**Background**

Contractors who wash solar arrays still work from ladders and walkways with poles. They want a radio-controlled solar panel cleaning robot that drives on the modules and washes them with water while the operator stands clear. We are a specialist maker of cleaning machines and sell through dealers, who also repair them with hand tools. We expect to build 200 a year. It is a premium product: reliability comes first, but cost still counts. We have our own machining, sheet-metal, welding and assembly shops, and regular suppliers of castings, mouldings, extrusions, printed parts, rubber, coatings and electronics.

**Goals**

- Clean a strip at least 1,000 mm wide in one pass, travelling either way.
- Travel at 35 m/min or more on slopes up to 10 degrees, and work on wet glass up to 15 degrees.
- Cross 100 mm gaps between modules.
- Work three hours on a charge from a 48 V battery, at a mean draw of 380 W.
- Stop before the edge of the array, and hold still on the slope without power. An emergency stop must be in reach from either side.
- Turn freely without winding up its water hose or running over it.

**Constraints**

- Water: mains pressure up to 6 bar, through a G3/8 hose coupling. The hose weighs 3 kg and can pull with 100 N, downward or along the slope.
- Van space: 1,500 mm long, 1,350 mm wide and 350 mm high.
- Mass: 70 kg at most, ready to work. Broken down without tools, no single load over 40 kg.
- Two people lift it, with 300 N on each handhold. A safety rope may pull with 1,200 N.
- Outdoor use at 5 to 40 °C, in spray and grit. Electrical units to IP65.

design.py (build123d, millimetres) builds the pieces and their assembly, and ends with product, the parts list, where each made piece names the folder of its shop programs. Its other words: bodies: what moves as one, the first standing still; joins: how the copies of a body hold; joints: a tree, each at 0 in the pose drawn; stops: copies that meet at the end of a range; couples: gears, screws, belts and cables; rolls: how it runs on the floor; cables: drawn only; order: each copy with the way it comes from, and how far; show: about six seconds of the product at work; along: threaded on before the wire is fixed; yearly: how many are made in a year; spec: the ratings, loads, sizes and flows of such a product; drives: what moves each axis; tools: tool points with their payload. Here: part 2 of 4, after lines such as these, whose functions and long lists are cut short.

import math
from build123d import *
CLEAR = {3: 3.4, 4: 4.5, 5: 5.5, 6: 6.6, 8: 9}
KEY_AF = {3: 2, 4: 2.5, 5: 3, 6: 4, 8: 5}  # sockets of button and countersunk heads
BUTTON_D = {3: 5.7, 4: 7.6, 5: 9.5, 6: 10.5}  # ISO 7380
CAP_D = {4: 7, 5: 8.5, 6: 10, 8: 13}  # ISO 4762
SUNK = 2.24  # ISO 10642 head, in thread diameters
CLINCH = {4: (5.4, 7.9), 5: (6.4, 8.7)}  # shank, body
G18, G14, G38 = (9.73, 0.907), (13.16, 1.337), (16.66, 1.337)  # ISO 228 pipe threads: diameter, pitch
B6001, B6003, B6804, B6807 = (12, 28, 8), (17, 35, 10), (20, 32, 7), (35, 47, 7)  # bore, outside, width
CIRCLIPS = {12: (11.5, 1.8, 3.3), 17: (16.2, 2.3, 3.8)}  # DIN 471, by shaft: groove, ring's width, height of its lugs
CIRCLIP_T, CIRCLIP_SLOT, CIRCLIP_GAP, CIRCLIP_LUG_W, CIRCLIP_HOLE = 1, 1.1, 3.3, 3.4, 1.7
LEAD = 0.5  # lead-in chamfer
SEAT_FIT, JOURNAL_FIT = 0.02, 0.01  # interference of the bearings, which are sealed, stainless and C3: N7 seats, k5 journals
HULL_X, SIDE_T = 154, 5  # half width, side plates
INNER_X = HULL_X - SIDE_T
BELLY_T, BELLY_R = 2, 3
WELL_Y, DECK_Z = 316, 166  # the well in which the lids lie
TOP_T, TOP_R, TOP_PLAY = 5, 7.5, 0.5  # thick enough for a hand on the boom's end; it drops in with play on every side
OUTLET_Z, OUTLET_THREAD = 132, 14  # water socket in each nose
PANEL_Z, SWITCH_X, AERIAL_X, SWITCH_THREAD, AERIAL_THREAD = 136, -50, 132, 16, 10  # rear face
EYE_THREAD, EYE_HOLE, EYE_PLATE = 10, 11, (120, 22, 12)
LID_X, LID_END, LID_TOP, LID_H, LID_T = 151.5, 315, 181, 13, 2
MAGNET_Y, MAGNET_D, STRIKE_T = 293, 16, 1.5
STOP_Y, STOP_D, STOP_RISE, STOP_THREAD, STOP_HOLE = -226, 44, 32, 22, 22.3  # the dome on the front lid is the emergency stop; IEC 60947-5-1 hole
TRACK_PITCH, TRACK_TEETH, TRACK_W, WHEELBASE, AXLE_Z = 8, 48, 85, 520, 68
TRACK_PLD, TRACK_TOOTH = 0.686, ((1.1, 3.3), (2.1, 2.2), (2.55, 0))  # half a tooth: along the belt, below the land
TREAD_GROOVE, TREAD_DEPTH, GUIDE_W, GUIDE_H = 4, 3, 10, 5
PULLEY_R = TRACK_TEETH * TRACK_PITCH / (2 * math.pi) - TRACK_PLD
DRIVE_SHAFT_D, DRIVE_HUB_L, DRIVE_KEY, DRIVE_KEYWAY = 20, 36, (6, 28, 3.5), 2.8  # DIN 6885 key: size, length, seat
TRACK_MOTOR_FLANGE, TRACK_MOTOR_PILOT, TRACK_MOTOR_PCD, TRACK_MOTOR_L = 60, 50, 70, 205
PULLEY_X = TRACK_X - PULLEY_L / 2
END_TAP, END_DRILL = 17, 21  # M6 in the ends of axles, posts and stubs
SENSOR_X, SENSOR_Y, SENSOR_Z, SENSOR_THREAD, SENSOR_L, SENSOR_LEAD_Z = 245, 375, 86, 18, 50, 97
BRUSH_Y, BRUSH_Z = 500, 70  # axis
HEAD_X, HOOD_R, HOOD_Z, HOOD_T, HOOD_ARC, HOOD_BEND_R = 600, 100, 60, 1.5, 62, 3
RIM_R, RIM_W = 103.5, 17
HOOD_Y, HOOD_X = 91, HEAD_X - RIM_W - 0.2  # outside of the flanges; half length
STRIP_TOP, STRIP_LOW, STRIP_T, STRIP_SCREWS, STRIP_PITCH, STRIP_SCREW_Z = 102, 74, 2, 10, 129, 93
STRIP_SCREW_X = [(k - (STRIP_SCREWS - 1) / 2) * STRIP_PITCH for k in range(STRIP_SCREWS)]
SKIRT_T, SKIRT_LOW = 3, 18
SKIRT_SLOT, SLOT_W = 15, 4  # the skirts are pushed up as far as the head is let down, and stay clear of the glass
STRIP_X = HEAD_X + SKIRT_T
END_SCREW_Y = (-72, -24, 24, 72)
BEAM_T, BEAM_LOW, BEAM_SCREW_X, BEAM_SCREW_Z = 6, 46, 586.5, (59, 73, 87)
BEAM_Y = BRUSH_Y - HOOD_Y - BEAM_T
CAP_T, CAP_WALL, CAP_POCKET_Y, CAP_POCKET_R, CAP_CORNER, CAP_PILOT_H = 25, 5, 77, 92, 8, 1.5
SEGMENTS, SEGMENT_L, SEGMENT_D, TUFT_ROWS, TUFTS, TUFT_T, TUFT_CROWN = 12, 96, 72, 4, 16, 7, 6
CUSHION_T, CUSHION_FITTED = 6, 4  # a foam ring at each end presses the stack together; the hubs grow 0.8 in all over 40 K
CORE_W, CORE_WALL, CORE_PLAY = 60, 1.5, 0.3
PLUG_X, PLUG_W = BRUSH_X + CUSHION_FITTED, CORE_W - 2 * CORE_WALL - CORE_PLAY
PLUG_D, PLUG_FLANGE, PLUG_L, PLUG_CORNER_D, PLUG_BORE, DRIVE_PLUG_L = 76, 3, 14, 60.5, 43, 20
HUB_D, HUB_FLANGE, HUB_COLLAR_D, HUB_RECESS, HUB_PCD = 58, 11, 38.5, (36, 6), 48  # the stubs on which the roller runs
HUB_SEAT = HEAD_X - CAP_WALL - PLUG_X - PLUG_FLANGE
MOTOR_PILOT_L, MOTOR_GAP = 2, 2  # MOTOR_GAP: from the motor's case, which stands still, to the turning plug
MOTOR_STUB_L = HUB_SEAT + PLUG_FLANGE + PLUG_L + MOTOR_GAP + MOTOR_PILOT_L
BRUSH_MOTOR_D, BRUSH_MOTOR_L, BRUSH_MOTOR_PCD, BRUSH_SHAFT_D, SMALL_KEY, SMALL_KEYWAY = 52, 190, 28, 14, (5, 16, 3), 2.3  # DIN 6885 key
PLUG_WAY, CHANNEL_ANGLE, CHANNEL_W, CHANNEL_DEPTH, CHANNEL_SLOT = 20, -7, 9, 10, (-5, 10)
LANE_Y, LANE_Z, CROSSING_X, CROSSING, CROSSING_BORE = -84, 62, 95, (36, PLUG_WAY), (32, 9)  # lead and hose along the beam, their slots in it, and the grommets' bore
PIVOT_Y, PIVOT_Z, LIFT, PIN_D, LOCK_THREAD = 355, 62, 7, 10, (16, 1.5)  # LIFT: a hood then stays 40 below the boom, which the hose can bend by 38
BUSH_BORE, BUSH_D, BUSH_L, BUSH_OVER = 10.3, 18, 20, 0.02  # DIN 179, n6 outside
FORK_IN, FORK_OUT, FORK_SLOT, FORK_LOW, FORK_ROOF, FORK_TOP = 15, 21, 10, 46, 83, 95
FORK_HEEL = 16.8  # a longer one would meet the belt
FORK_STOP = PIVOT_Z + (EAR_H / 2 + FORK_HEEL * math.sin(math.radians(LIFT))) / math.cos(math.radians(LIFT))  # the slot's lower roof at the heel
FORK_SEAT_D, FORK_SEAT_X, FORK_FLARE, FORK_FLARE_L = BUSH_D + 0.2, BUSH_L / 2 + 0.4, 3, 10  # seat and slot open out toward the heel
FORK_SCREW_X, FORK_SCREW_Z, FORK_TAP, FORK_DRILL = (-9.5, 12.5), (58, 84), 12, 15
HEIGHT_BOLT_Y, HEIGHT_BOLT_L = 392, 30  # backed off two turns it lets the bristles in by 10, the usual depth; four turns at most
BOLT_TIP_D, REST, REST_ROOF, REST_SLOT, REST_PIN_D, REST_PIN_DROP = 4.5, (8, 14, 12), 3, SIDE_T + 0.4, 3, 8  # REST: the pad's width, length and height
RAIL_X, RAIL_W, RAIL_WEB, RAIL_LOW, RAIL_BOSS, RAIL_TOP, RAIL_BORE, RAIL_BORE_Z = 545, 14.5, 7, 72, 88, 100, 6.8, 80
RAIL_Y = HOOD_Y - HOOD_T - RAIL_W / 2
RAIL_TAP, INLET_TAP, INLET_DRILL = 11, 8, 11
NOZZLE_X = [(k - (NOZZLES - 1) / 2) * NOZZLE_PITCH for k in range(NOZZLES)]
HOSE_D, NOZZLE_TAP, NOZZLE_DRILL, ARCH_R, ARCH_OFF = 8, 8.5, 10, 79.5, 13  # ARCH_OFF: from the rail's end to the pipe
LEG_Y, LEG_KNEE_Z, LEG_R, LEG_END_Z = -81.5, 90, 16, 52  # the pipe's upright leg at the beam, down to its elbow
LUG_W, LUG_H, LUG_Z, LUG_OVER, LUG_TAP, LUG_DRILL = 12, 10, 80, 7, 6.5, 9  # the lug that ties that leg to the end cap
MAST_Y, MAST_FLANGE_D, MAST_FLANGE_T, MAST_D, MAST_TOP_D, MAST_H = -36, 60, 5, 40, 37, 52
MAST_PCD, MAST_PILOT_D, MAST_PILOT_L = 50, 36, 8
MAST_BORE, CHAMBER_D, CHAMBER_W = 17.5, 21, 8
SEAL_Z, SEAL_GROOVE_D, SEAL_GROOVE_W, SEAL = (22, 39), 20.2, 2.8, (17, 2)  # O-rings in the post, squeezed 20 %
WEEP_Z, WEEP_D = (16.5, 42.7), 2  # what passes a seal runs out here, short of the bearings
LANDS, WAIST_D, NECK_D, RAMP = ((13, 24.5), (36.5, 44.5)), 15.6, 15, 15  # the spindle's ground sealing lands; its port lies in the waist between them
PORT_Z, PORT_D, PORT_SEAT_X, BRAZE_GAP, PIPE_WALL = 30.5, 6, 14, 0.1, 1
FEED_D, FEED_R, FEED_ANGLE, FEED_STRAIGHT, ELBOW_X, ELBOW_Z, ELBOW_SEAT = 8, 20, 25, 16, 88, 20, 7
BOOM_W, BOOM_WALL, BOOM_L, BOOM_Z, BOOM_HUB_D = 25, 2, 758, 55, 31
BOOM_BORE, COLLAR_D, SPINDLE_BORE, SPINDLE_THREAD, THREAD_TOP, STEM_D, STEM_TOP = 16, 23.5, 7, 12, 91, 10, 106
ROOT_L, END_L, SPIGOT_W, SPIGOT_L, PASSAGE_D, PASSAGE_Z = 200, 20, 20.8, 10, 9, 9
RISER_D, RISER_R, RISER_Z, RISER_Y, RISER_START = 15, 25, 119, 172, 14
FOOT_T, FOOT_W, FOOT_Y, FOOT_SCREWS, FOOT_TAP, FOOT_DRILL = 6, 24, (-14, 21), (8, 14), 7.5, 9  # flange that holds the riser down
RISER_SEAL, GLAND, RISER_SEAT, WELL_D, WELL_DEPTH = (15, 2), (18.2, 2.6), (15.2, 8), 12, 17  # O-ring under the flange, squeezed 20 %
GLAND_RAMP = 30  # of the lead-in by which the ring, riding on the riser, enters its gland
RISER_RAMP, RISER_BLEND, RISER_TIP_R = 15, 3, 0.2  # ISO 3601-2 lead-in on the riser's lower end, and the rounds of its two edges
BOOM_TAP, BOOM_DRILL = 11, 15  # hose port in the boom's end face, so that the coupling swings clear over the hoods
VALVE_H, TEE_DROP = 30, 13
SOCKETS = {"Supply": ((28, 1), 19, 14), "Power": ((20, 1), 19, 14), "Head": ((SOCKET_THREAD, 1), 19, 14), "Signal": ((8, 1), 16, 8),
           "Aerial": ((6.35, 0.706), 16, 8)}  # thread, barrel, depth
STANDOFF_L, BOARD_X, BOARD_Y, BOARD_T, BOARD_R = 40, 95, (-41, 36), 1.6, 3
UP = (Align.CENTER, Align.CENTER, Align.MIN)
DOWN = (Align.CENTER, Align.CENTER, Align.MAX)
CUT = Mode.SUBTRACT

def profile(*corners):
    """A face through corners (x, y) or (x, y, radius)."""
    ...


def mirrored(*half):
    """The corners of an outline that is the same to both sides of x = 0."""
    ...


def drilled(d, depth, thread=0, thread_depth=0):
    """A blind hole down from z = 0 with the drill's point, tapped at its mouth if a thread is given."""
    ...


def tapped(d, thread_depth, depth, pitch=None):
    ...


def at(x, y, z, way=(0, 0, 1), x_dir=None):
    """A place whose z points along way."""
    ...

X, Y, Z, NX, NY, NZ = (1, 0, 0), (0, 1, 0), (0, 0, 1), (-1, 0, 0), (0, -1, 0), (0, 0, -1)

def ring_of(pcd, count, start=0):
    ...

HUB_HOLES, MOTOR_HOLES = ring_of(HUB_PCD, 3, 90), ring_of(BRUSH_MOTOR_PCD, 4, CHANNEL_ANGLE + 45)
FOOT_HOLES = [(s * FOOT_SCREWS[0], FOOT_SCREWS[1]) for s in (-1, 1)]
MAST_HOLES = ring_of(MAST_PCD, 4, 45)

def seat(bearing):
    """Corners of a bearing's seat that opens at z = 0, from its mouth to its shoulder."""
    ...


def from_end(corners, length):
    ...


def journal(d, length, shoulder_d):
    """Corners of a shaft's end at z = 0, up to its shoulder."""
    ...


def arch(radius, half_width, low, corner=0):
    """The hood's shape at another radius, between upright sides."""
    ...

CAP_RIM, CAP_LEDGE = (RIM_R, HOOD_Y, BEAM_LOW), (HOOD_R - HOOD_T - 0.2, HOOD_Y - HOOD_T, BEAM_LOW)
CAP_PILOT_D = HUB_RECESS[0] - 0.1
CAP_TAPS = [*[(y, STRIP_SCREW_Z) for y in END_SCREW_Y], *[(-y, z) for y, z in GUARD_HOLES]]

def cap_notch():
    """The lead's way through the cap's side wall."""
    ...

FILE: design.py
def make_end_cap():
    """x is the robot's y, y its z; z runs inward from the outer face. It fits all four ends: the beam lies toward +x at the motor's end,
    where notch and guard are used, and toward -x at the idle end."""
    with BuildPart() as cap:
        extrude(arch(*CAP_RIM), amount=RIM_W)
        extrude(arch(*CAP_LEDGE), amount=CAP_T)
        with BuildSketch(Plane.XY.offset(CAP_WALL)):
            add(arch(CAP_POCKET_R, CAP_POCKET_Y, BEAM_LOW - 1, CAP_CORNER))
        extrude(amount=CAP_T, mode=CUT)
        with Locations((0, BRUSH_Z)):
            Cylinder(CAP_PILOT_D / 2, CAP_WALL + CAP_PILOT_H, align=UP)
        with Locations(*[at(y, BRUSH_Z + z, 0, NZ) for y, z in HUB_HOLES]):
            CounterSinkHole(CLEAR[5] / 2, SUNK * 5 / 2, CAP_WALL, counter_sink_angle=90)
        with Locations(at(LEG_Y, LUG_Z, 0, NZ)):
            CounterSinkHole(CLEAR[4] / 2, SUNK * 4 / 2, CAP_T, counter_sink_angle=90)
        with BuildSketch(Plane.XY.offset(RIM_W)):
            add(cap_notch())
        extrude(amount=CAP_T - RIM_W, mode=CUT)
        with Locations(*CAP_TAPS):
            Cylinder(3 / 2, CAP_WALL, align=UP, mode=CUT)
        for d, x, heights in ((4, BEAM_SCREW_X, BEAM_SCREW_Z), (3, STRIP_SCREW_X[-1], [STRIP_SCREW_Z])):
            with Locations(*[at(s * HOOD_Y, z, HEAD_X - x, (s, 0, 0)) for s in (-1, 1) for z in heights]):
                Cylinder(d / 2, HOOD_Y - CAP_POCKET_Y + 1, align=DOWN, mode=CUT)
    return cap.part


def band(half_length, low, t, holes, slot=0):
    with BuildPart() as strip:
        with BuildSketch():
            with Locations((0, (STRIP_TOP + low) / 2)):
                RectangleRounded(2 * half_length, STRIP_TOP - low, 1)
            with Locations(*[(x, STRIP_SCREW_Z - slot / 2) for x in holes]):
                if slot:
                    RectangleRounded(SLOT_W, slot + SLOT_W, SLOT_W / 2 - LEAD, mode=CUT)
                else:
                    Circle(CLEAR[3] / 2, mode=CUT)
        extrude(amount=t)
    return strip.part


def make_clamp_strip():
    return band(STRIP_X, STRIP_LOW, STRIP_T, STRIP_SCREW_X)


def make_skirt():
    return band(STRIP_X, SKIRT_LOW, SKIRT_T, STRIP_SCREW_X, SKIRT_SLOT)


def make_end_strip():
    return band(HOOD_Y + BEAM_T, STRIP_LOW, STRIP_T, END_SCREW_Y)


def make_end_skirt():
    return band(HOOD_Y, SKIRT_LOW, SKIRT_T, END_SCREW_Y, SKIRT_SLOT)


def rail_section():
    """About the water bore; the web backs the clamp strip."""
    y, low, boss, top = RAIL_W / 2, RAIL_LOW - RAIL_BORE_Z, RAIL_BOSS - RAIL_BORE_Z, RAIL_TOP - RAIL_BORE_Z
    with BuildSketch() as section:
        add(profile((-y, low, 1), (y, low, 1), (y, top, 1), (y - RAIL_WEB, top, 1), (y - RAIL_WEB, boss, 1), (-y, boss, 1)))
        Circle(RAIL_BORE / 2, mode=CUT)
    return section.sketch


def make_spray_rail():
    with BuildPart() as rail:
        with BuildSketch(Plane.YZ):
            add(rail_section())
        extrude(amount=RAIL_X, both=True)
        with Locations(at(RAIL_X, 0, 0, X)):
            Cylinder(8 / 2, RAIL_TAP, align=DOWN, mode=CUT)
        with Locations(*[at(x, 0, RAIL_LOW - RAIL_BORE_Z, NZ) for x in NOZZLE_X]):
            add(tapped(6, NOZZLE_TAP, NOZZLE_DRILL), mode=CUT)
        with Locations(at(-RAIL_X, 0, 0, NX)):
            add(tapped(G18[0], INLET_TAP, INLET_DRILL, G18[1]), mode=CUT)
        with Locations(*[at(x, RAIL_W / 2, STRIP_SCREW_Z - RAIL_BORE_Z, Y) for x in STRIP_SCREW_X[1:-1]]):
            Cylinder(3 / 2, RAIL_WEB, align=DOWN, mode=CUT)
    return rail.part


FORK_L = BEAM_Y - PIVOT_Y


def flared(width, end):
    """Corners of a channel along y, which opens out toward the fork's heel and runs on beyond it."""
    wide = width / 2 + FORK_FLARE
    return mirrored((wide, -FORK_HEEL - width), (wide, -FORK_HEEL), (width / 2, FORK_FLARE_L - FORK_HEEL), (width / 2, end))


def fork_slot():
    return profile(*flared(FORK_SLOT, FORK_L + FORK_SLOT))


def fork_seat():
    """Seen from the side, about the pivot."""
    with BuildSketch() as face:
        add(profile(*flared(FORK_SEAT_D, 0)), rotation=-90)
        Circle(FORK_SEAT_D / 2)
    return face.sketch


def make_fork():
    """About the pivot, with x outward. The seat bears the head, so that the lock pin in the outer cheek is free of load.
    The slot is shallower at the heel, which meets the ear there and ends the lift."""
    with BuildPart() as fork:
        with Locations((-FORK_IN, -FORK_HEEL, FORK_LOW - PIVOT_Z)):
            Box(FORK_IN + FORK_OUT, FORK_HEEL + FORK_L, FORK_TOP - FORK_LOW, align=Align.MIN)
        with BuildSketch(Plane.XY.offset(FORK_LOW - PIVOT_Z)):
            add(fork_slot())
        extrude(amount=FORK_STOP - FORK_LOW, mode=CUT)
        with BuildSketch(Plane.XY.offset(FORK_STOP - PIVOT_Z)):
            with Locations((0, (FORK_L + FORK_SLOT) / 2)):
                SlotCenterToCenter(FORK_L + FORK_SLOT, FORK_SLOT, rotation=90)
        extrude(amount=FORK_ROOF - FORK_STOP, mode=CUT)
        with BuildSketch(Plane.YZ.offset(-FORK_IN)):
            add(fork_seat())
        extrude(amount=FORK_IN + FORK_SEAT_X, mode=CUT)
        with Locations(at(FORK_OUT, 0, 0, X)):
            Cylinder(LOCK_THREAD[0] / 2, FORK_OUT, align=DOWN, mode=CUT)
        with Locations((0, HEIGHT_BOLT_Y - PIVOT_Y, FORK_TOP - PIVOT_Z)):
            Cylinder(8 / 2, FORK_TOP - FORK_ROOF, align=DOWN, mode=CUT)
        with Locations(*[at(x, FORK_L, z - PIVOT_Z, Y) for x in FORK_SCREW_X for z in FORK_SCREW_Z]):
            add(tapped(5, FORK_TAP, FORK_DRILL), mode=CUT)
    return fork.part


def make_opposite_fork():
    with BuildPart() as fork:
        add(make_fork())
        mirror(about=Plane.YZ, mode=Mode.REPLACE)
    return fork.part


def octagon(af, corner=0):
    with BuildSketch() as face:
        RegularPolygon(af / 2, 8, major_radius=False, rotation=22.5)
        if corner:
            fillet(face.vertices(), corner)
    return face.sketch


def core_section():
    with BuildSketch() as section:
        add(octagon(CORE_W, 2 * CORE_WALL))
        add(octagon(CORE_W - 2 * CORE_WALL, CORE_WALL), mode=CUT)
    return section.sketch


def make_brush_core():
    with BuildPart() as tube:
        extrude(core_section(), amount=PLUG_X - CORE_PLAY, both=True)
    return tube.part


def plug_shank(length):
    """Corners of a plug before its flats are cut, from its nose up to z = 0."""
    return [(PLUG_W / 2 - LEAD, -length), (PLUG_CORNER_D / 2, (PLUG_CORNER_D - PLUG_W) / 2 + LEAD - length), (PLUG_CORNER_D / 2, 0)]


def core_plug(length, *corners):
    """An octagon that enters the core tube below z = 0."""
    with BuildPart() as plug:
        with BuildSketch(Plane.XZ):
            Polygon(*plug_shank(length), *corners, align=None)
        revolve(axis=Axis.Z)
        with BuildSketch():
            Circle(PLUG_D / 2)
            add(octagon(PLUG_W), mode=CUT)
        extrude(amount=-length, mode=CUT)
    return plug.part


PLUG_RIM = [(PLUG_D / 2, 0), (PLUG_D / 2, PLUG_FLANGE)]
PLUG_SEAT = [(r, PLUG_FLANGE - z) for r, z in (*seat(B6807), (PLUG_BORE / 2, B6807[2]))]
DRIVE_PLUG_BORE = [(BRUSH_SHAFT_D / 2 + LEAD, 0), (BRUSH_SHAFT_D / 2, -LEAD)]


def make_idle_plug():
    """It holds a bearing, and its flange holds the bristle segments on."""
    return core_plug(PLUG_L, *PLUG_RIM, *PLUG_SEAT, (PLUG_BORE / 2, -PLUG_L))


def make_drive_plug():
    """Keyed on the gear motor's shaft, it turns the core from inside."""
    with BuildPart() as plug:
        add(core_plug(DRIVE_PLUG_L, *DRIVE_PLUG_BORE, (BRUSH_SHAFT_D / 2, -DRIVE_PLUG_L)))
        Box(BRUSH_SHAFT_D / 2 + SMALL_KEYWAY, SMALL_KEY[0], DRIVE_PLUG_L, align=(Align.MIN, Align.CENTER, Align.MAX), mode=CUT)
    return plug.part


def make_cushion_ring():
    with BuildPart() as ring:
        with BuildSketch():
            Circle(PLUG_D / 2)
            add(octagon(CORE_W + 0.2, 2), mode=CUT)
        extrude(amount=CUSHION_T)
    return ring.part


HUB_R, HUB_TOP = (B6807[0] + JOURNAL_FIT) / 2, HUB_SEAT + B6807[2]
HUB_FOOT = [(HUB_D / 2, 0), (HUB_D / 2, HUB_FLANGE), (HUB_COLLAR_D / 2, HUB_FLANGE), (HUB_COLLAR_D / 2, HUB_SEAT), (HUB_R, HUB_SEAT)]
HUB_HOLLOW = [(HUB_RECESS[0] / 2 + LEAD, 0), (HUB_RECESS[0] / 2, LEAD), (HUB_RECESS[0] / 2, HUB_RECESS[1])]
IDLE_STUB = [*HUB_FOOT, (HUB_R, HUB_TOP + LEAD), (HUB_R - LEAD, HUB_TOP + 2 * LEAD)]
MOTOR_STUB = [*HUB_FOOT, (HUB_R, HUB_TOP + LEAD), (HUB_R - 0.05, HUB_TOP + 2 * LEAD), (HUB_R - 0.05, MOTOR_STUB_L - LEAD), (HUB_R - 0.05 - LEAD, MOTOR_STUB_L)]


def brush_stub(outside):
    """Its flange lies on the end cap at z = 0, over the cap's pilot."""
    with BuildPart() as stub:
        with BuildSketch(Plane.XZ):
            Polygon(*outside, (0, outside[-1][1]), (0, HUB_RECESS[1]), *reversed(HUB_HOLLOW), align=None)
        revolve(axis=Axis.Z)
        with Locations(*HUB_HOLES):
            Cylinder(5 / 2, HUB_FLANGE, align=UP, mode=CUT)
    return stub.part


def make_idle_stub():
    return brush_stub(IDLE_STUB)


def channel(end):
    """From the place where the lead leaves the motor, outward."""
    with BuildSketch() as face:
        with Locations(Rot(0, 0, CHANNEL_ANGLE) * Pos((CHANNEL_SLOT[0] + end) / 2, 0)):
            SlotCenterToCenter(end - CHANNEL_SLOT[0], CHANNEL_W)
    return face.sketch


def make_motor_stub():
    """The gear motor is screwed to its end, and sheds its heat through it to the wet end cap.
    The lead's plug passes the bore, and the lead is then laid in the channel."""
    with BuildPart() as stub:
        add(brush_stub(MOTOR_STUB))
        Cylinder(PLUG_WAY / 2, MOTOR_STUB_L, align=UP, mode=CUT)
        extrude(channel(HUB_D / 2), amount=CHANNEL_DEPTH, mode=CUT)
        extrude(channel(CHANNEL_SLOT[1]), amount=MOTOR_STUB_L, mode=CUT)
        with Locations(*MOTOR_HOLES):
            Cylinder(CLEAR[4] / 2, MOTOR_STUB_L, align=UP, mode=CUT)
    return stub.part


# ---------------------------------------------------------------- Swivel and boom
def mast_seat(bearing):
    """A seat whose shoulder touches the outer ring only, and a funnel on to the sealing bore."""
    relief, width = bearing[1] / 2 - 2, bearing[2]
    return [*seat(bearing), (relief, width), (relief, width + 1), (MAST_BORE / 2 + 1, width + 1), (MAST_BORE / 2, width + 3)]


LOWER_SEAT, UPPER_SEAT = [(r, z - MAST_PILOT_L) for r, z in mast_seat(B6001)], [(r, MAST_H - z) for r, z in mast_seat(B6804)]
WEEP_PLACES = [at(0, MAST_D / 2, z, Y) for z in WEEP_Z]
MAST_FOOT = [(r, z - MAST_PILOT_L) for r, z in journal(MAST_PILOT_D, MAST_PILOT_L, MAST_FLANGE_D)]
MAST_BODY = [(MAST_FLANGE_D / 2, MAST_FLANGE_T - LEAD), (MAST_FLANGE_D / 2 - LEAD, MAST_FLANGE_T), (MAST_D / 2, MAST_FLANGE_T), (MAST_TOP_D / 2, MAST_H - 1), (MAST_TOP_D / 2 - 1, MAST_H)]


def make_swivel_post():
    with BuildPart() as post:
        with BuildSketch(Plane.XZ):
            Polygon(*MAST_FOOT, *MAST_BODY, *UPPER_SEAT, *reversed(LOWER_SEAT), align=None)
        revolve(axis=Axis.Z)
        with Locations((0, 0, PORT_Z)):
            Cylinder(CHAMBER_D / 2, CHAMBER_W, mode=CUT)
        with Locations(*[(0, 0, z) for z in (WEEP_Z[0], *SEAL_Z)]):
            Cylinder(SEAL_GROOVE_D / 2, SEAL_GROOVE_W, mode=CUT)
        with Locations(*WEEP_PLACES):
            Cylinder(WEEP_D / 2, MAST_D / 2, align=DOWN, mode=CUT)
        with Locations(at(0, 0, PORT_Z, X)):
            Cylinder(PORT_D / 2, MAST_D, align=UP, mode=CUT)
        with Locations(at(MAST_D / 2, 0, PORT_Z, X)):  # the feed pipe is silver-soldered in here
            add(drilled(FEED_D + BRAZE_GAP, MAST_D / 2 - PORT_SEAT_X), mode=CUT)
        with Locations(*MAST_HOLES):
            Cylinder(CLEAR[5] / 2, MAST_FLANGE_T, align=UP, mode=CUT)
    return post.part


def ramp(d):
    """The length over which the spindle rises from d to its lands, gently enough for the O-rings."""
    return (SEAL[0] - d) / 2 / math.tan(math.radians(RAMP))


WAIST = [(SEAL[0] / 2, LANDS[0][1]), (WAIST_D / 2, LANDS[0][1] + ramp(WAIST_D)), (WAIST_D / 2, LANDS[1][0] - ramp(WAIST_D)), (SEAL[0] / 2, LANDS[1][0])]
# From the lower end up, each step is wider than the one before, so that the lands pass the upper bearing untouched
SPINDLE_NECK = [*[(r, z - MAST_PILOT_L) for r, z in journal(B6001[0] + JOURNAL_FIT, B6001[2] + LEAD, NECK_D)], (NECK_D / 2, LANDS[0][0] - ramp(NECK_D))]
SPINDLE_JOURNAL = [(r, z + LANDS[1][1]) for r, z in journal(B6804[0] + JOURNAL_FIT, MAST_H - LANDS[1][1], COLLAR_D)]
SPINDLE_SEAT_TOP = BOOM_Z + BOOM_W - 1
SPINDLE_HEAD = [(COLLAR_D / 2, BOOM_Z), (BOOM_BORE / 2 - 0.02, BOOM_Z), (BOOM_BORE / 2 - 0.02, SPINDLE_SEAT_TOP - LEAD), (BOOM_BORE / 2 - 0.02 - LEAD, SPINDLE_SEAT_TOP),
                (SPINDLE_THREAD / 2, SPINDLE_SEAT_TOP), (SPINDLE_THREAD / 2, THREAD_TOP - 1), (STEM_D / 2, THREAD_TOP), (STEM_D / 2, STEM_TOP - LEAD), (STEM_D / 2 - LEAD, STEM_TOP)]
SPINDLE_RELIEF = (10.6, 2)  # behind the thread: diameter, width
SPINDLE_DRILL = STEM_TOP - PORT_Z + PORT_D / 2 + 1


def make_swivel_spindle():
    """Of pump-shaft steel, which is sold tempered. Its two ball bearings keep it 0.25 off the post's bore."""
    with BuildPart() as spindle:
        with BuildSketch(Plane.XZ):
            Polygon((0, -MAST_PILOT_L), *SPINDLE_NECK, (SEAL[0] / 2, LANDS[0][0]), *WAIST, (SEAL[0] / 2, LANDS[1][1]), *SPINDLE_JOURNAL,
                    *SPINDLE_HEAD, (0, STEM_TOP), align=None)
            with Locations((SPINDLE_RELIEF[0] / 2, SPINDLE_SEAT_TOP)):
                Rectangle(1, SPINDLE_RELIEF[1], align=Align.MIN, mode=CUT)
        revolve(axis=Axis.Z)
        with Locations((0, 0, STEM_TOP)):
            add(drilled(SPINDLE_BORE, SPINDLE_DRILL), mode=CUT)
        with Locations(at(0, 0, PORT_Z, X)):
            Cylinder(PORT_D / 2, COLLAR_D, mode=CUT)
        with Locations(at(0, 0, -MAST_PILOT_L, NZ)):
            add(tapped(6, END_TAP, END_DRILL), mode=CUT)
    return spindle.part


def pipe(path, d, radius):
    with BuildPart() as tube:
        with BuildLine():
            FilletPolyline(*path, radius=radius)
        with BuildSketch(Plane(path[0], z_dir=Vector(path[1]) - Vector(path[0]))):
            Circle(d / 2)
            Circle(d / 2 - PIPE_WALL, mode=CUT)
        sweep()
    return tube.part


FEED_KNEE = PORT_SEAT_X + FEED_STRAIGHT + FEED_R * math.tan(math.radians(FEED_ANGLE / 2))
FEED_PATH = [(PORT_SEAT_X, 0, PORT_Z), (FEED_KNEE, 0, PORT_Z), (FEED_KNEE + (PORT_Z - ELBOW_Z) / math.tan(math.radians(FEED_ANGLE)), 0, ELBOW_Z), (ELBOW_X - ELBOW_SEAT, 0, ELBOW_Z)]
RISER_PATH = [(0, RISER_START, RISER_Z), (0, RISER_Y, RISER_Z), (0, RISER_Y, BOOM_Z + BOOM_W - RISER_SEAT[1] + 1)]


def arch_lean(y, z):
    """Of the straight that runs up from this point to the cross pipe's arch, against the upright."""
    return math.atan2(z - BRUSH_Z, y) + math.acos(ARCH_R / math.hypot(y, z - BRUSH_Z))


# The cross pipe runs round the brush's axis, from the elbow on the rail to a knee at the beam, and on down to the hose's elbow
ARCH_LEAN, KNEE_LEAN = arch_lean(RAIL_Y, RAIL_BORE_Z), arch_lean(-LEG_Y, LEG_KNEE_Z)
ARCH_FOOT = (RAIL_Y - ELBOW_SEAT * math.sin(ARCH_LEAN), RAIL_BORE_Z + ELBOW_SEAT * math.cos(ARCH_LEAN))
ARCH_SKEW, ARCH_REACH = (KNEE_LEAN - ARCH_LEAN) / 2, ARCH_R / math.sin((KNEE_LEAN + ARCH_LEAN) / 2)
ARCH_PATH = [(0, *ARCH_FOOT), (0, ARCH_REACH * math.sin(ARCH_SKEW), BRUSH_Z + ARCH_REACH * math.cos(ARCH_SKEW)), (0, LEG_Y, LEG_KNEE_Z), (0, LEG_Y, LEG_END_Z + ELBOW_SEAT)]
ARCH_RADII = (ARCH_R, LEG_R)
LUG_REACH = HEAD_X - CAP_T - RAIL_X - ARCH_OFF


def make_feed_pipe():
    return pipe(FEED_PATH, FEED_D, FEED_R)


def riser_lead_in():
    """Half the section of the riser's lower end: x is the radius, y the height above the end face."""
    r, length = RISER_D / 2, LEAD / math.tan(math.radians(RISER_RAMP))
    return profile((0, 0), (r - LEAD, 0, RISER_TIP_R), (r, length, RISER_BLEND), (r, 2 * length), (0, 2 * length))


def make_riser_pipe():
    """The O-ring is pushed on over the lead-in; the other end stays square for the elbow's cutting ring."""
    section = riser_lead_in()
    with BuildPart() as riser:
        add(pipe(RISER_PATH, RISER_D, RISER_R))
        with BuildSketch(Plane(RISER_PATH[-1], x_dir=X, z_dir=NY)):
            Rectangle(RISER_D, section.bounding_box().size.Y, align=Align.MIN)
            add(section, mode=CUT)
        revolve(axis=Axis(RISER_PATH[-1], Z), mode=CUT)
    return riser.part


def make_cross_pipe():
    return pipe(ARCH_PATH, HOSE_D, ARCH_RADII)


def make_pipe_lug():
    """Silver-soldered round the cross pipe's leg, and screwed to the end cap by its end."""
    with BuildPart() as lug:
        with Locations(((LUG_OVER - LUG_REACH) / 2, 0, 0)):
            Box(LUG_REACH + LUG_OVER, LUG_W, LUG_H)
        Cylinder((HOSE_D + BRAZE_GAP) / 2, LUG_H, mode=CUT)
        with Locations(at(-LUG_REACH, 0, 0, NX)):
            add(tapped(4, LUG_TAP, LUG_DRILL), mode=CUT)
    return lug.part


def make_riser_flange():
    with BuildPart() as flange:
        with BuildSketch():
            with Locations((0, sum(FOOT_Y) / 2)):
                RectangleRounded(FOOT_W, FOOT_Y[1] - FOOT_Y[0], 3)
            Circle((RISER_D + BRAZE_GAP) / 2, mode=CUT)
            with Locations(*FOOT_HOLES):
                Circle(CLEAR[4] / 2, mode=CUT)
        extrude(amount=FOOT_T)
    return flange.part


def root_outline():
    with BuildSketch() as face:
        Circle(BOOM_HUB_D / 2)
        Rectangle(BOOM_W, ROOT_L, align=(Align.CENTER, Align.MIN))
        fillet(face.vertices().filter_by(lambda v: 1 < v.Y < BOOM_HUB_D), 8)
    return face.sketch


def make_boom_root():
    with BuildPart() as root:
        extrude(root_outline(), amount=BOOM_W)
        with Locations(at(0, ROOT_L, BOOM_W / 2, Y)):
            Box(SPIGOT_W, SPIGOT_W, SPIGOT_L, align=UP)
        Cylinder(BOOM_BORE / 2, BOOM_W, align=UP, mode=CUT)
        with Locations((0, RISER_Y, BOOM_W)):
            for d, depth in (GLAND, RISER_SEAT):
                Cylinder(d / 2, depth, align=DOWN, mode=CUT)
            Cone(GLAND[0] / 2, GLAND[0] / 2 + LEAD, LEAD / math.tan(math.radians(GLAND_RAMP)), align=DOWN, mode=CUT)
            add(drilled(WELL_D, WELL_DEPTH), mode=CUT)
            with Locations(*FOOT_HOLES):
                add(tapped(4, FOOT_TAP, FOOT_DRILL), mode=CUT)
        with Locations(at(0, ROOT_L + SPIGOT_L, PASSAGE_Z, Y)):
            add(drilled(PASSAGE_D, ROOT_L + SPIGOT_L - RISER_Y), mode=CUT)
    return root.part


BOOM_TUBE_L = BOOM_L - ROOT_L - END_L


def make_boom_tube():
    """Welded shut at both ends, it carries the water itself."""
    with BuildPart() as tube:
        with BuildSketch():
            Rectangle(BOOM_W, BOOM_W)
            Rectangle(BOOM_W - 2 * BOOM_WALL, BOOM_W - 2 * BOOM_WALL, mode=CUT)
        extrude(amount=BOOM_TUBE_L)
    return tube.part


def make_boom_end():
    with BuildPart() as end:
        Box(BOOM_W, END_L, BOOM_W, align=(Align.CENTER, Align.MIN, Align.CENTER))
        Box(SPIGOT_W, SPIGOT_L, SPIGOT_W, align=(Align.CENTER, Align.MAX, Align.CENTER))
        with Locations(at(0, END_L, 0, Y)):
            add(tapped(G38[0], BOOM_TAP, BOOM_DRILL, G38[1]), mode=CUT)
            Cylinder(PASSAGE_D / 2, END_L + SPIGOT_L, align=DOWN, mode=CUT)
    return end.part


# ---------------------------------------------------------------- Standard parts
LOCK_L, LOCK_HEX, LOCK_TRAVEL, LOCK_KNOB, LOCK_STEM = 10, 6, 8, (12, 22), (3, -6)  # LOCK_STEM: radius, and where it starts
RING_EDGE = 0.3
M8_NUT, M12_NUT, M12_WASHER = (8, 13, 6.8), (SPINDLE_THREAD, 18, 6), (13, 24, 2.5)
PANEL_NUTS = {6.35: (8, 2), 8: (11, 2.5), 10: (14, 3), 14: (19, 4), 16: (20, 4), 18: (24, 4), 20: (24, 4), 22: (27, 5), 28: (34, 4)}  # across flats, height
EYE_RING, EYE_COLLAR, EYE_L = (17.5, 5), (12.5, 4), 17
THUMB_HEAD, THUMB_H, THUMB_L = (20, 4), 11.5, 10


def turned(*corners):
    """A solid of revolution about z through corners (r, z)."""
    with BuildPart() as body:
        with BuildSketch(Plane.XZ):
            Polygon(*corners, align=None)
        revolve(axis=Axis.Z)
    return body.part


def hexagon(af, low, high):
    with BuildPart() as prism:
        with BuildSketch(Plane.XY.offset(low)):
            RegularPolygon(af / 2, 6, major_radius=False)
        extrude(amount=high - low)
    return prism.part


def shank(d, length):
    return [(0, -length), (0.4 * d, -length), (d / 2, 0.1 * d - length)]


def make_button_screw(d, length):
    r, height = BUTTON_D[d] / 2, 0.55 * d
    with BuildPart() as screw:
        with BuildSketch(Plane.XZ):
            with BuildLine():
                Polyline((0.65 * KEY_AF[d], height), (0, height), *shank(d, length), (d / 2, 0), (r, 0), (r, 0.15 * height))
                RadiusArc((r, 0.15 * height), (0.65 * KEY_AF[d], height), -r)
            make_face()
        revolve(axis=Axis.Z)
        add(hexagon(KEY_AF[d], 0.4 * height, height), mode=CUT)
    return screw.part


def make_sunk_screw(d, length):
    with BuildPart() as screw:
        add(turned(*shank(d, length), (d / 2, (1 - SUNK) * d / 2), (SUNK * d / 2, 0), (0, 0)))
        add(hexagon(KEY_AF[d], -0.4 * d, 0), mode=CUT)
    return screw.part


def make_cap_screw(d, length):
    r = CAP_D[d] / 2
    with BuildPart() as screw:
        add(turned(*shank(d, length), (d / 2, 0), (r, 0), (r, 0.9 * d), (r - 0.1 * d, d), (0, d)))
        add(hexagon(min(d - 1, 6), 0.45 * d, d), mode=CUT)
    return screw.part


def make_hex_bolt():
    """The flat-faced ball in its end is drawn as one with it"""
    tip, ball = -HEIGHT_BOLT_L, 1.2
    with BuildPart() as bolt:
        add(turned((0, tip), (BOLT_TIP_D / 2, tip), (BOLT_TIP_D / 2 + LEAD, tip + ball), (3.2, tip + ball), (8 / 2, tip + ball + 0.8), (8 / 2, 0), (0, 0)))
        add(hexagon(M8_NUT[1], 0, 5.3))
    return bolt.part


def make_spring_pin():
    """Drawn as it sits in its hole."""
    return make_washer(0.6 * REST_PIN_D, REST_PIN_D, REST[0])


def make_set_screw():
    with BuildPart() as screw:
        add(turned(*shank(8, 8), (8 / 2, 0), (0, 0)))
        add(hexagon(4, -3, 0), mode=CUT)
    return screw.part

def make_thumb_screw():
    r, height = THUMB_HEAD[0] / 2, THUMB_HEAD[1]
    with BuildPart() as screw:
        add(turned(*shank(5, THUMB_L), (5 / 2, 0), (r / 2, 0), (r / 2, THUMB_H - height), (r, THUMB_H - height), (r, THUMB_H), (0, THUMB_H)))
        with Locations((0, 0, THUMB_H)), PolarLocations(r, 24):
            Box(0.8, 0.8, height, rotation=(0, 0, 45), align=DOWN, mode=CUT)
    return screw.part


def make_eye_bolt():
    with BuildPart() as bolt:
        add(turned(*shank(EYE_THREAD, EYE_L), (EYE_THREAD / 2, 0), (EYE_COLLAR[0], 0), EYE_COLLAR, (2, 2 * EYE_COLLAR[1]), (0, 2 * EYE_COLLAR[1])))
        with Locations((0, 0, sum(EYE_RING) + LEAD)):
            Torus(*EYE_RING, rotation=(0, 90, 0))
    return bolt.part


def make_nut(d, af, height):
    with BuildPart() as nut:
        add(hexagon(af, 0, height))
        Cylinder(d / 2, height, align=UP, mode=CUT)
    return nut.part


def make_washer(bore, outside, thickness):
    return turned((bore / 2, 0), (outside / 2, 0), (outside / 2, thickness), (bore / 2, thickness))


def make_circlip(d):
    """Drawn as it sits in its groove; it thins toward its lugs."""
    groove, width, lug = CIRCLIPS[d]
    r, across = groove / 2, (CIRCLIP_GAP + CIRCLIP_LUG_W) / 2
    with BuildPart() as ring:
        with BuildSketch() as face:
            with Locations((0, 0.2 * width)):
                Circle(r + 0.8 * width)
            with Locations(*mirrored((across, -0.6 * r))):
                Rectangle(CIRCLIP_LUG_W, r + lug, align=(Align.CENTER, Align.MAX))
            Circle(r + lug, mode=Mode.INTERSECT)
            Circle(r, mode=CUT)
            Rectangle(CIRCLIP_GAP, r + 2 * lug, align=(Align.CENTER, Align.MAX), mode=CUT)
            fillet(face.vertices(), 0.15 * width)
            with Locations(*mirrored((across, -math.sqrt((r + lug - CIRCLIP_HOLE) ** 2 - across ** 2)))):
                Circle(CIRCLIP_HOLE / 2, mode=CUT)
        extrude(amount=CIRCLIP_T)
    return ring.part


def make_clinch_nut(d):
    neck, body = CLINCH[d]
    return turned((d / 2, -0.9), (neck / 2, -0.9), (neck / 2, 0), (body / 2, 0), (body / 2, 2), (d / 2, 2))


def make_key(size, length):
    """DIN 6885 A. It lies along z on the floor of its seat, x = 0."""
    with BuildPart() as key:
        with BuildSketch(Plane.YZ):
            SlotOverall(length, size, rotation=90)
        extrude(amount=size)
    return key.part


def make_inner_ring(bore, outside, width):
    r, over = bore / 2, (bore + 0.32 * (outside - bore)) / 2
    return turned((r + RING_EDGE, 0), (over, 0), (over, width), (r + RING_EDGE, width), (r, width - RING_EDGE), (r, RING_EDGE))


def make_outer_ring(bore, outside, width):
    r, under = outside / 2, (bore + 0.355 * (outside - bore)) / 2
    return turned((under, 0), (r - RING_EDGE, 0), (r, RING_EDGE), (r, width - RING_EDGE), (r - RING_EDGE, width), (under, width))


def ball_row(bore, outside, width, play=0):
    with BuildPart() as row:
        with Locations((0, 0, width / 2)):
            Torus((bore + outside) / 4, (outside - bore) / 8 + play)
    return row.part


def make_slim_inner_ring():
    """The balls, which locate the roller along its axis, are drawn as one bead on this ring"""
    with BuildPart() as ring:
        add([make_inner_ring(*B6807), ball_row(*B6807)])
    return ring.part


def make_slim_outer_ring():
    with BuildPart() as ring:
        add(make_outer_ring(*B6807))
        add(ball_row(*B6807, play=0.03), mode=CUT)
    return ring.part


def make_o_ring(bore, cord):
    with BuildPart() as ring:
        Torus((bore + cord) / 2, cord / 2)
    return ring.part


def make_bush():
    end = [((BUSH_D + BUSH_OVER) / 2 - LEAD, 0), ((BUSH_D + BUSH_OVER) / 2, 2 * LEAD)]
    mouth = [(BUSH_BORE / 2, 2 * LEAD), (BUSH_BORE / 2 + 2 * LEAD, 0)]
    return turned(*mouth, *end, *from_end(end, BUSH_L), *from_end(mouth, BUSH_L))


def make_lock_body():
    with BuildPart() as body:
        Cylinder(LOCK_THREAD[0] / 2, LOCK_L, align=DOWN)
        add(hexagon(19, 0, LOCK_HEX))
        Cylinder(LOCK_STEM[0] + 0.03, LOCK_HEX, align=UP, mode=CUT)
        with Locations((0, 0, LOCK_HEX - 1.5)):
            Cylinder(PIN_D / 2 + 0.03, LOCK_L + LOCK_HEX, align=DOWN, mode=CUT)
    return body.part


def make_lock_pin():
    """Drawn out, as its spring holds it. Pulled back by its travel and given a quarter turn, it stays back."""
    r, tip, (knob, top) = PIN_D / 2, -LOCK_L - LOCK_TRAVEL, LOCK_KNOB
    return turned((0, tip), (r - 0.8, tip), (r, tip + 0.8), (r, LOCK_STEM[1]), LOCK_STEM, (LOCK_STEM[0], LOCK_HEX + 0.3),
                  (0.6 * knob, LOCK_HEX + 0.3), (0.6 * knob, top - 9), (knob, top - 6), (knob, top - 2), (knob - 3, top), (0, top))


def make_standoff():
    with BuildPart() as standoff:
        add(hexagon(5.5, 0, STANDOFF_L))
        add(turned(*shank(3, 6), (3 / 2, 0), (0, 0)))
        with Locations((0, 0, STANDOFF_L)):
            Cylinder(3 / 2, 6, align=DOWN, mode=CUT)
    return standoff.part


def make_slot_grommet():
    lip = 1.5
    with BuildPart() as grommet:
        for start, height, more in ((-lip, lip, 0.7), (0, BEAM_T, 0), (BEAM_T, lip, lip)):
            with BuildSketch(Plane.XY.offset(start)):
                SlotOverall(CROSSING[0] + 2 * more, CROSSING[1] + 2 * more)
                SlotOverall(*CROSSING_BORE, mode=CUT)
            extrude(amount=height)
    return grommet.part


def make_grommet(hole, panel, bore):
    r, lip = hole / 2, 1.5
    return turned((bore / 2, -2 * lip), (r - LEAD, -2 * lip), (r + 0.7, 0), (r, 0), (r, panel), (r + lip, panel), (r + lip, panel + lip), (bore / 2, panel + lip))


# ---------------------------------------------------------------- Bought drive parts; the gearmotors' output shafts are ordered to length
TRACK_SHAFT = (25, PULLEY_X - INNER_X, DRIVE_SHAFT_D, DRIVE_HUB_L - LEAD)  # collar and journal: diameter, length
BRUSH_SHAFT = (18, 2, BRUSH_SHAFT_D, DRIVE_PLUG_L - LEAD)
SHAFT_SEAT, SHAFT_TAP, FLANGE_TAP, MOTOR_TAP = 15, 20, 10, 12
CARRIER = (36, 5)  # diameter, thickness


def planet_carrier(play=0):
    """The output shaft's inner end, which the reducer's bearings locate; they and the gears are left out"""
    with BuildPart() as carrier:
        with Locations((0, 0, CARRIER[1] / 2 - SHAFT_SEAT)):
            Cylinder(CARRIER[0] / 2 + play, CARRIER[1] + 2 * play)
    return carrier.part


def make_track_motor():
    """Reducer, motor and brake, one behind the other."""
    with BuildPart() as motor:
        for start, length, width, corner in ((0, 12, TRACK_MOTOR_FLANGE, 4), (12, 58, TRACK_MOTOR_FLANGE - 2, 28), (70, 100, TRACK_MOTOR_FLANGE, 8),
                                             (170, TRACK_MOTOR_L - 170, TRACK_MOTOR_FLANGE - 4, 27)):
            with BuildSketch(Plane.XY.offset(-start)):
                RectangleRounded(width, width, corner)
            extrude(amount=-length)
        Cylinder(TRACK_MOTOR_PILOT / 2, SIDE_T - 1, align=UP)
        Cylinder(TRACK_SHAFT[0] / 2 + 0.03, 2 * SHAFT_SEAT, mode=CUT)
        add(planet_carrier(0.03), mode=CUT)
        with Locations(*ring_of(TRACK_MOTOR_PCD, 4, 45)):
            Cylinder(5 / 2, FLANGE_TAP, align=DOWN, mode=CUT)
    return motor.part


def make_brush_motor():
    """A tubular gear motor, held by its rear face."""
    r, back = BRUSH_MOTOR_D / 2, -BRUSH_MOTOR_L
    with BuildPart() as motor:
        add(turned((0, 0), (r - 1, 0), (r, -1), (r, -65), (r - 1, -66), (r, -67), (r, back + 1), (r - 1, back), (0, back)))
        Cylinder(BRUSH_SHAFT[0] / 2 + 0.03, SHAFT_SEAT, align=DOWN, mode=CUT)
        add(planet_carrier(0.03), mode=CUT)
        with Locations((0, 0, back)):
            Cylinder(B6807[0] / 2, MOTOR_PILOT_L, align=UP, mode=CUT)
            with Locations(*MOTOR_HOLES):
                Cylinder(4 / 2, MOTOR_PILOT_L + MOTOR_TAP, align=UP, mode=CUT)
    return motor.part


def key_place(d, z, key):
    return Pos(d / 2 - key[2], 0, z)


def make_motor_shaft(sizes, key, thread):
    collar_d, collar_l, d, length = sizes
    with BuildPart() as shaft:
        add(turned((0, -SHAFT_SEAT), (collar_d / 2, -SHAFT_SEAT), *from_end(journal(d, length, collar_d), collar_l + length), (0, collar_l + length)))
        add(planet_carrier())
        add(key_place(d, collar_l + length / 2, key) * make_key(*key[:2]), mode=CUT)
        with Locations((0, 0, collar_l + length)):
            Cylinder(thread / 2, SHAFT_TAP, align=DOWN, mode=CUT)
    return shaft.part


def along_belt(s, out, radius, centres):
    """The point s along the pitch line from the top of the pulley at the origin, and out from it."""
    half = centres + math.pi * radius
    turn = max(s % half - centres, 0) / radius
    x, y = min(s % half, centres) + (radius + out) * math.sin(turn), (radius + out) * math.cos(turn)
    return (x, y) if s < half else (centres - x, -y)


def toothed_line(pitch, radius, centres, corners, every=1):
    """Round the belt through the corners (along, out) of each tooth or groove."""
    count = round(2 * (centres + math.pi * radius) / pitch)
    return Wire.make_polygon([along_belt((k + 0.5) * pitch + u, out, radius, centres) for k in range(0, count, every) for u, out in corners])


def both_flanks(half, land):
    return [(u, -land - depth) for u, depth in [*[(-u, depth) for u, depth in reversed(half)], *half]]


def make_track_belt():
    radius = PULLEY_R + TRACK_PLD
    tread = AXLE_Z - radius
    groove = [(-TREAD_GROOVE / 2, tread), (-TREAD_GROOVE / 3, tread - TREAD_DEPTH), (TREAD_GROOVE / 3, tread - TREAD_DEPTH), (TREAD_GROOVE / 2, tread)]
    section = Face(toothed_line(TRACK_PITCH, radius, WHEELBASE, groove, 2), [toothed_line(TRACK_PITCH, radius, WHEELBASE, both_flanks(TRACK_TOOTH, TRACK_PLD))])
    with BuildPart() as belt:
        extrude(Pos(0, 0, -TRACK_W / 2) * section, amount=TRACK_W, dir=Z)
        with BuildSketch(Plane.XY.offset(-GUIDE_W / 2)):
            with Locations((WHEELBASE / 2, 0)):
                SlotCenterToCenter(WHEELBASE, 2 * radius)
                SlotCenterToCenter(WHEELBASE, 2 * (PULLEY_R - GUIDE_H), mode=CUT)
        extrude(amount=GUIDE_W)
    return belt.part


def make_bristle_segment():
    """Each tuft fans out from the hub; the rows are staggered."""
    pitch, root, tip = SEGMENT_L / TUFT_ROWS, SEGMENT_D / 2 - 1, BRUSH_Z - 0.1
    with BuildPart() as tuft:
        with BuildSketch(Plane.XZ):
            with BuildLine():
                edge = Polyline((tip - TUFT_CROWN, pitch / 2 - LEAD), (root, TUFT_T / 2), (root, -TUFT_T / 2), (tip - TUFT_CROWN, LEAD - pitch / 2))
                ThreePointArc(edge @ 1, (tip, 0), edge @ 0)
            make_face()
        extrude(amount=TUFT_T / 2, both=True)
    with BuildPart() as segment:
        Cylinder(SEGMENT_D / 2, SEGMENT_L, align=UP)
        with Locations(*[Pos(0, 0, (row + 0.5) * pitch) * Rot(0, 0, (k + row % 2 / 2) * 360 / TUFTS) for row in range(TUFT_ROWS) for k in range(TUFTS)]):
            add(tuft.part)
        extrude(octagon(CORE_W + 0.2), amount=SEGMENT_L, mode=CUT)
    return segment.part


# ---------------------------------------------------------------- Bought water parts
FITTING_R, FITTING_BORE, FITTING_GRIP, FITTING_L, PORT_L = 7, 5.5, 14, 22, 8  # fittings for 8 mm tube
NOSE_ELBOW_Z, STUD_THREAD_L, BULKHEAD = 13, 6, (10, 24)  # BULKHEAD: outside and inside the nose
BANJO_BODY, BANJO_HEAD = (10, 21), (7, 23)  # radius, top
ELBOW_LOW, ELBOW_REACH = THREAD_TOP + 1 - RISER_Z, 30
COIL_D, COIL_L, VALVE_W = 26, 36, 24
OLIVE_BITE = 0.08  # of a compression fitting's cutting ring on rigid tube


def tube_socket(length):
    """The body of a tube fitting along z, with its collar."""
    return turned((0, 0), (FITTING_R, 0), (FITTING_R, length - 3), (FITTING_R - 2, length - 3), (FITTING_R - 2, length - 1.5),
                  (FITTING_R - 1, length - 1.5), (FITTING_R - 1, length), (0, length))


def tube_bore(length, d=HOSE_D, grip=FITTING_GRIP):
    return turned((0, 0), (FITTING_BORE / 2, 0), (FITTING_BORE / 2, length - grip), (d / 2, length - grip), (d / 2, length), (0, length))


def stud_fitting(thread, thread_l, af, rise, ways, tube=HOSE_D):
    """A threaded stud, a hexagon, and a tube socket along each of the ways from the height rise."""
    with BuildPart() as fitting:
        Cylinder(thread[0] / 2, thread_l, align=DOWN)
        add(hexagon(af, 0, 5))
        Cylinder(FITTING_R - 0.5, rise, align=UP)
        with Locations((0, 0, rise)):
            if len(ways) == 1:
                Sphere(FITTING_R + 0.2)
            Cylinder(FITTING_BORE / 2 + 0.1, rise + thread_l, align=DOWN, mode=CUT)
        with Locations(*[at(0, 0, rise, way, Z) for way in ways]):
            add(tube_socket(FITTING_L))
            add(tube_bore(FITTING_L, tube, FITTING_L - ELBOW_SEAT), mode=CUT)
        with Locations((0, 0, rise)):
            Cylinder(FITTING_BORE / 2 + 0.1, rise + thread_l, align=DOWN, mode=CUT)
    return fitting.part


def make_deck_elbow():
    return stud_fitting(G14, PORT_L + TOP_T, 17, ELBOW_Z, [NX], FEED_D - OLIVE_BITE)


def make_nose_elbow():
    """A banjo elbow: a round body under the socket head of its hollow bolt."""
    (r, top), (head_r, head_top) = BANJO_BODY, BANJO_HEAD
    with BuildPart() as elbow:
        add(turned((0, -STUD_THREAD_L), (G18[0] / 2, -STUD_THREAD_L), (G18[0] / 2, 0), (r, 0), (r, top - 1), (r - 1, top), (head_r, top),
                   (head_r, head_top - LEAD), (head_r - LEAD, head_top), (0, head_top)))
        add(hexagon(5, head_top - 3, head_top), mode=CUT)
        with Locations(at(0, 0, NOSE_ELBOW_Z, X, Z)):
            add(tube_socket(FITTING_L))
            add(tube_bore(FITTING_L, HOSE_D, FITTING_L - ELBOW_SEAT), mode=CUT)
        with Locations((0, 0, NOSE_ELBOW_Z + FITTING_BORE / 2 + LEAD)):
            Cylinder(FITTING_BORE / 2 + 0.1, head_top + STUD_THREAD_L, align=DOWN, mode=CUT)
    return elbow.part


def make_tee():
    return stud_fitting(G14, PORT_L, 17, TEE_DROP, [Y, NY])


def make_rail_fitting():
    return stud_fitting(G18, STUD_THREAD_L, 14, ARCH_OFF, [(math.cos(ARCH_LEAN), -math.sin(ARCH_LEAN), 0)], HOSE_D - OLIVE_BITE)


def make_pipe_elbow():
    """Takes the hose along x, and the cross pipe's leg."""
    legs = ((at(0, 0, 0, X), HOSE_D), (at(0, 0, 0, Z), HOSE_D - OLIVE_BITE))
    with BuildPart() as elbow:
        Sphere(FITTING_R + 0.2)
        with Locations(*[place for place, d in legs]):
            add(tube_socket(FITTING_L))
        for place, d in legs:
            add(place * tube_bore(FITTING_L, d, FITTING_L - ELBOW_SEAT), mode=CUT)
        Sphere(FITTING_BORE / 2 + 0.2, mode=CUT)
    return elbow.part


def make_bulkhead():
    outside, inside = BULKHEAD
    with BuildPart() as union:
        add(hexagon(PANEL_NUTS[OUTLET_THREAD][0], 0, outside))
        Cylinder(OUTLET_THREAD / 2, inside, align=DOWN)
        with Locations((0, 0, outside)):
            Cylinder(G18[0] / 2, PORT_L, align=DOWN, mode=CUT)
        with Locations(at(0, 0, outside, NZ)):
            add(tube_bore(outside + inside), mode=CUT)
    return union.part


def make_valve():
    """Its upper port lies at z = 0. It is shut without current; its passage is drawn open"""
    with BuildPart() as valve:
        Box(VALVE_W, VALVE_W, VALVE_H, align=DOWN)
        with Locations(at(-VALVE_W / 2, 0, -VALVE_H / 2, NX)):
            Cylinder(COIL_D / 2, COIL_L, align=UP)
        Cylinder(FITTING_BORE / 2, VALVE_H, align=DOWN, mode=CUT)
        with Locations(at(0, 0, 0), at(0, 0, -VALVE_H, NZ)):
            Cylinder(G14[0] / 2, PORT_L + 2, align=DOWN, mode=CUT)
    return valve.part


def make_mast_elbow():
    """Takes the spindle's stem from below and the riser pipe along y."""
    r = RISER_D / 2 + 2.5
    with BuildPart() as elbow:
        add(turned((0, 0), (r - 3, 0), (r - 3, ELBOW_LOW + 17), (r - 1, ELBOW_LOW + 16), (r - 1, ELBOW_LOW), (0, ELBOW_LOW)))
        Sphere(r - 2)
        with Locations(at(0, 0, 0, Y)):
            add(turned((0, 0), (r - 2.5, 0), (r, RISER_START - 4), (r, ELBOW_REACH), (0, ELBOW_REACH)))
            add(tube_bore(ELBOW_REACH, RISER_D - OLIVE_BITE, ELBOW_REACH - RISER_START), mode=CUT)
        with Locations(at(0, 0, FITTING_BORE / 2 + 0.5, NZ)):
            add(tube_bore(FITTING_BORE / 2 + 0.5 - ELBOW_LOW, STEM_D - OLIVE_BITE, STEM_TOP - THREAD_TOP - 1), mode=CUT)
    return elbow.part


def make_hose_plug():
    with BuildPart() as plug:
        add(turned((0, -PORT_L), (G38[0] / 2, -PORT_L), (G38[0] / 2, 0), (8, 0), (8, 12), (6.5, 13), (6.5, 16), (8, 17), (8, 20), (6, 22), (6, 28), (0, 28)))
        add(hexagon(20, 0, 6))
        Cylinder(PASSAGE_D / 2, 60, mode=CUT)
    return plug.part


def make_nozzle():
    with BuildPart() as nozzle:
        add(turned(*shank(6, 4.5), (3, 8), (0, 8)))
        add(hexagon(8, 0, 4))
        add(turned((0, -4.5), (1.5, -4.5), (1.5, 5), (0.6, 6), (0.6, 8), (0, 8)), mode=CUT)
        with Locations((0, 0, 8)):  # the slit that spreads the jet
            Box(6, 0.8, 1.5, align=DOWN, mode=CUT)
    return nozzle.part


# ---------------------------------------------------------------- Bought electric parts and lid fittings
SENSOR_FACE = SENSOR_LEAD_Z + 6 - SENSOR_L
SOCKET_FLANGE, RING_L, PLUG_REACH = 3, 9, {"Supply": 39, "Power": 33, "Head": 26, "Signal": 24, "Aerial": 14}  # RING_L: of a plug's thread
RING_WALL = {"Supply": 2.5, "Power": 2.5, "Head": 1.5, "Signal": 1.2, "Aerial": 1.2}
SIDE_STOP_COLLAR = (30, 7)
STOP_TRAVEL, STOP_COLLAR, STOP_TAIL, STOP_BLOCK, SWITCH_BODY, STUD_L = 4, (38, 11), 14, (34, 34, 33), (40, 28, 40), 12
MAGNET_H, MAGNET_POT, MAGNET_BUSH = LID_TOP - LID_T - STRIKE_T - DECK_Z, 4.5, 8
HINGE_LEAF, HINGE_TOP, HINGE_BACK, HINGE_MIDDLE = 3.5, 7, 14, 8


SENSOR_PORT = at(SOCKETS["Signal"][1] - RING_L - SENSOR_THREAD / 2 - 1, 0, SENSOR_LEAD_Z - SENSOR_FACE, NX)


def make_sensor():
    """With an M8 socket at its side."""
    r, ((d, _), barrel, _) = SENSOR_THREAD / 2, SOCKETS["Signal"]
    with BuildPart() as sensor:
        add(turned((0, 1), (r - 2, 1), (r - 2, 0), (r, 0), (r, SENSOR_L - 1), (r - 1, SENSOR_L), (0, SENSOR_L)))
        with Locations(SENSOR_PORT):
            Cylinder(d / 2, barrel, align=UP)
    return sensor.part


def make_socket(kind):
    """It goes in from behind with its lead on; its flange seals on the panel's back at z = 0."""
    (d, _), barrel, depth = SOCKETS[kind]
    r, flange = d / 2, d / 2 + min(SOCKET_FLANGE, d / 4)
    return turned((0, -depth), (r - 1, -depth), (r - 1, -SOCKET_FLANGE), (flange, -SOCKET_FLANGE), (flange, 0), (r, 0), (r, barrel), (0, barrel))


def plug_ring(kind):
    """Corners of the ring that screws on a socket's barrel."""
    (d, _), barrel, _ = SOCKETS[kind]
    r, rim = d / 2, d / 2 + RING_WALL[kind]
    return [(0, barrel), (r, barrel), (r, barrel - RING_L), (rim, barrel - RING_L), (rim, barrel + 1), (r, barrel + 1)]


def plug_end(kind):
    return SOCKETS[kind][1] + PLUG_REACH[kind]


def make_plug(kind):
    r, end = SOCKETS[kind][0][0] / 2, plug_end(kind)
    return turned(*plug_ring(kind), (r, end - 10), (0.4 * r + 1.5, end), (0, end))


def angled_end(kind):
    """Where the cable leaves an angled plug."""
    (d, _), barrel, _ = SOCKETS[kind]
    return (d + 4, 0, barrel + d / 4 + 3)


def make_angled_plug(kind):
    """The cable leaves along x."""
    r, (reach, _, axis) = SOCKETS[kind][0][0] / 2, angled_end(kind)
    with BuildPart() as plug:
        add(turned(*plug_ring(kind), (r, axis + r / 2 + 1), (r - 2, axis + r / 2 + 3), (0, axis + r / 2 + 3)))
        with Locations(at(0, 0, axis, X)):
            Cone(r / 2 + 1.5, r / 2, reach, align=UP)
    return plug.part


def make_stop_body(collar, height, tail):
    r = STOP_THREAD / 2
    return turned((0, -tail), (r, -tail), (r, 0), (collar / 2, 0), (collar / 2, height), (6.1, height), (6.1, -STOP_TRAVEL), (0, -STOP_TRAVEL))


def make_stop_head(collar, height, d, rise, edge):
    """A palm head that hangs over the body's collar. The lid's dome is milk-white while the robot is off, and lit red when it is live."""
    skirt = STOP_TRAVEL + LEAD
    with BuildPart() as head:
        with Locations((0, 0, skirt)):
            Cylinder(d / 2, rise - skirt, align=UP)
            fillet(head.edges().sort_by(Axis.Z)[-1], edge)
            Cylinder(collar / 2 + 0.2, height, align=UP, mode=CUT)
        Cylinder(6, skirt + height, align=UP)
    return head.part


def make_stop_contacts():
    """It screws on the body's end, behind the nut."""
    with BuildPart() as contacts:
        with Locations((0, 0, 5 - STOP_TAIL)):
            Box(*STOP_BLOCK, align=DOWN)
            Cylinder(STOP_THREAD / 2, 5, align=DOWN, mode=CUT)
    return contacts.part


def make_switch_body():
    with BuildPart() as body:
        with Locations((0, 0, -BELLY_T)):
            Box(*SWITCH_BODY, align=DOWN)
            Cylinder(SWITCH_THREAD / 2, 10, align=UP)
        Cylinder(5.1, 8, align=UP, mode=CUT)
    return body.part


def make_switch_button():
    """Drawn pulled out, which is off."""
    return turned((0, STOP_TRAVEL), (5, STOP_TRAVEL), (5, 15), (7, 16), (7, 20), (6, 21), (0, 21))


def make_aerial():
    with BuildPart() as puck:
        Cylinder(13, 14, align=UP)
        fillet(puck.edges().sort_by(Axis.Z)[-1], 6)
        Cylinder(AERIAL_THREAD / 2, STUD_L, align=DOWN)
    return puck.part


def make_magnet():
    """It stands on its threaded bush."""
    neck = MAGNET_H - MAGNET_POT
    return turned((0, neck), (4 / 2, neck), (4 / 2, 0), (MAGNET_BUSH / 2, 0), (MAGNET_BUSH / 2, neck), (MAGNET_D / 2, neck), (MAGNET_D / 2, MAGNET_H), (0, MAGNET_H))


def make_strike():
    return turned((0, 0), (MAGNET_D / 2, 0), (MAGNET_D / 2, STRIKE_T), (0, STRIKE_T))
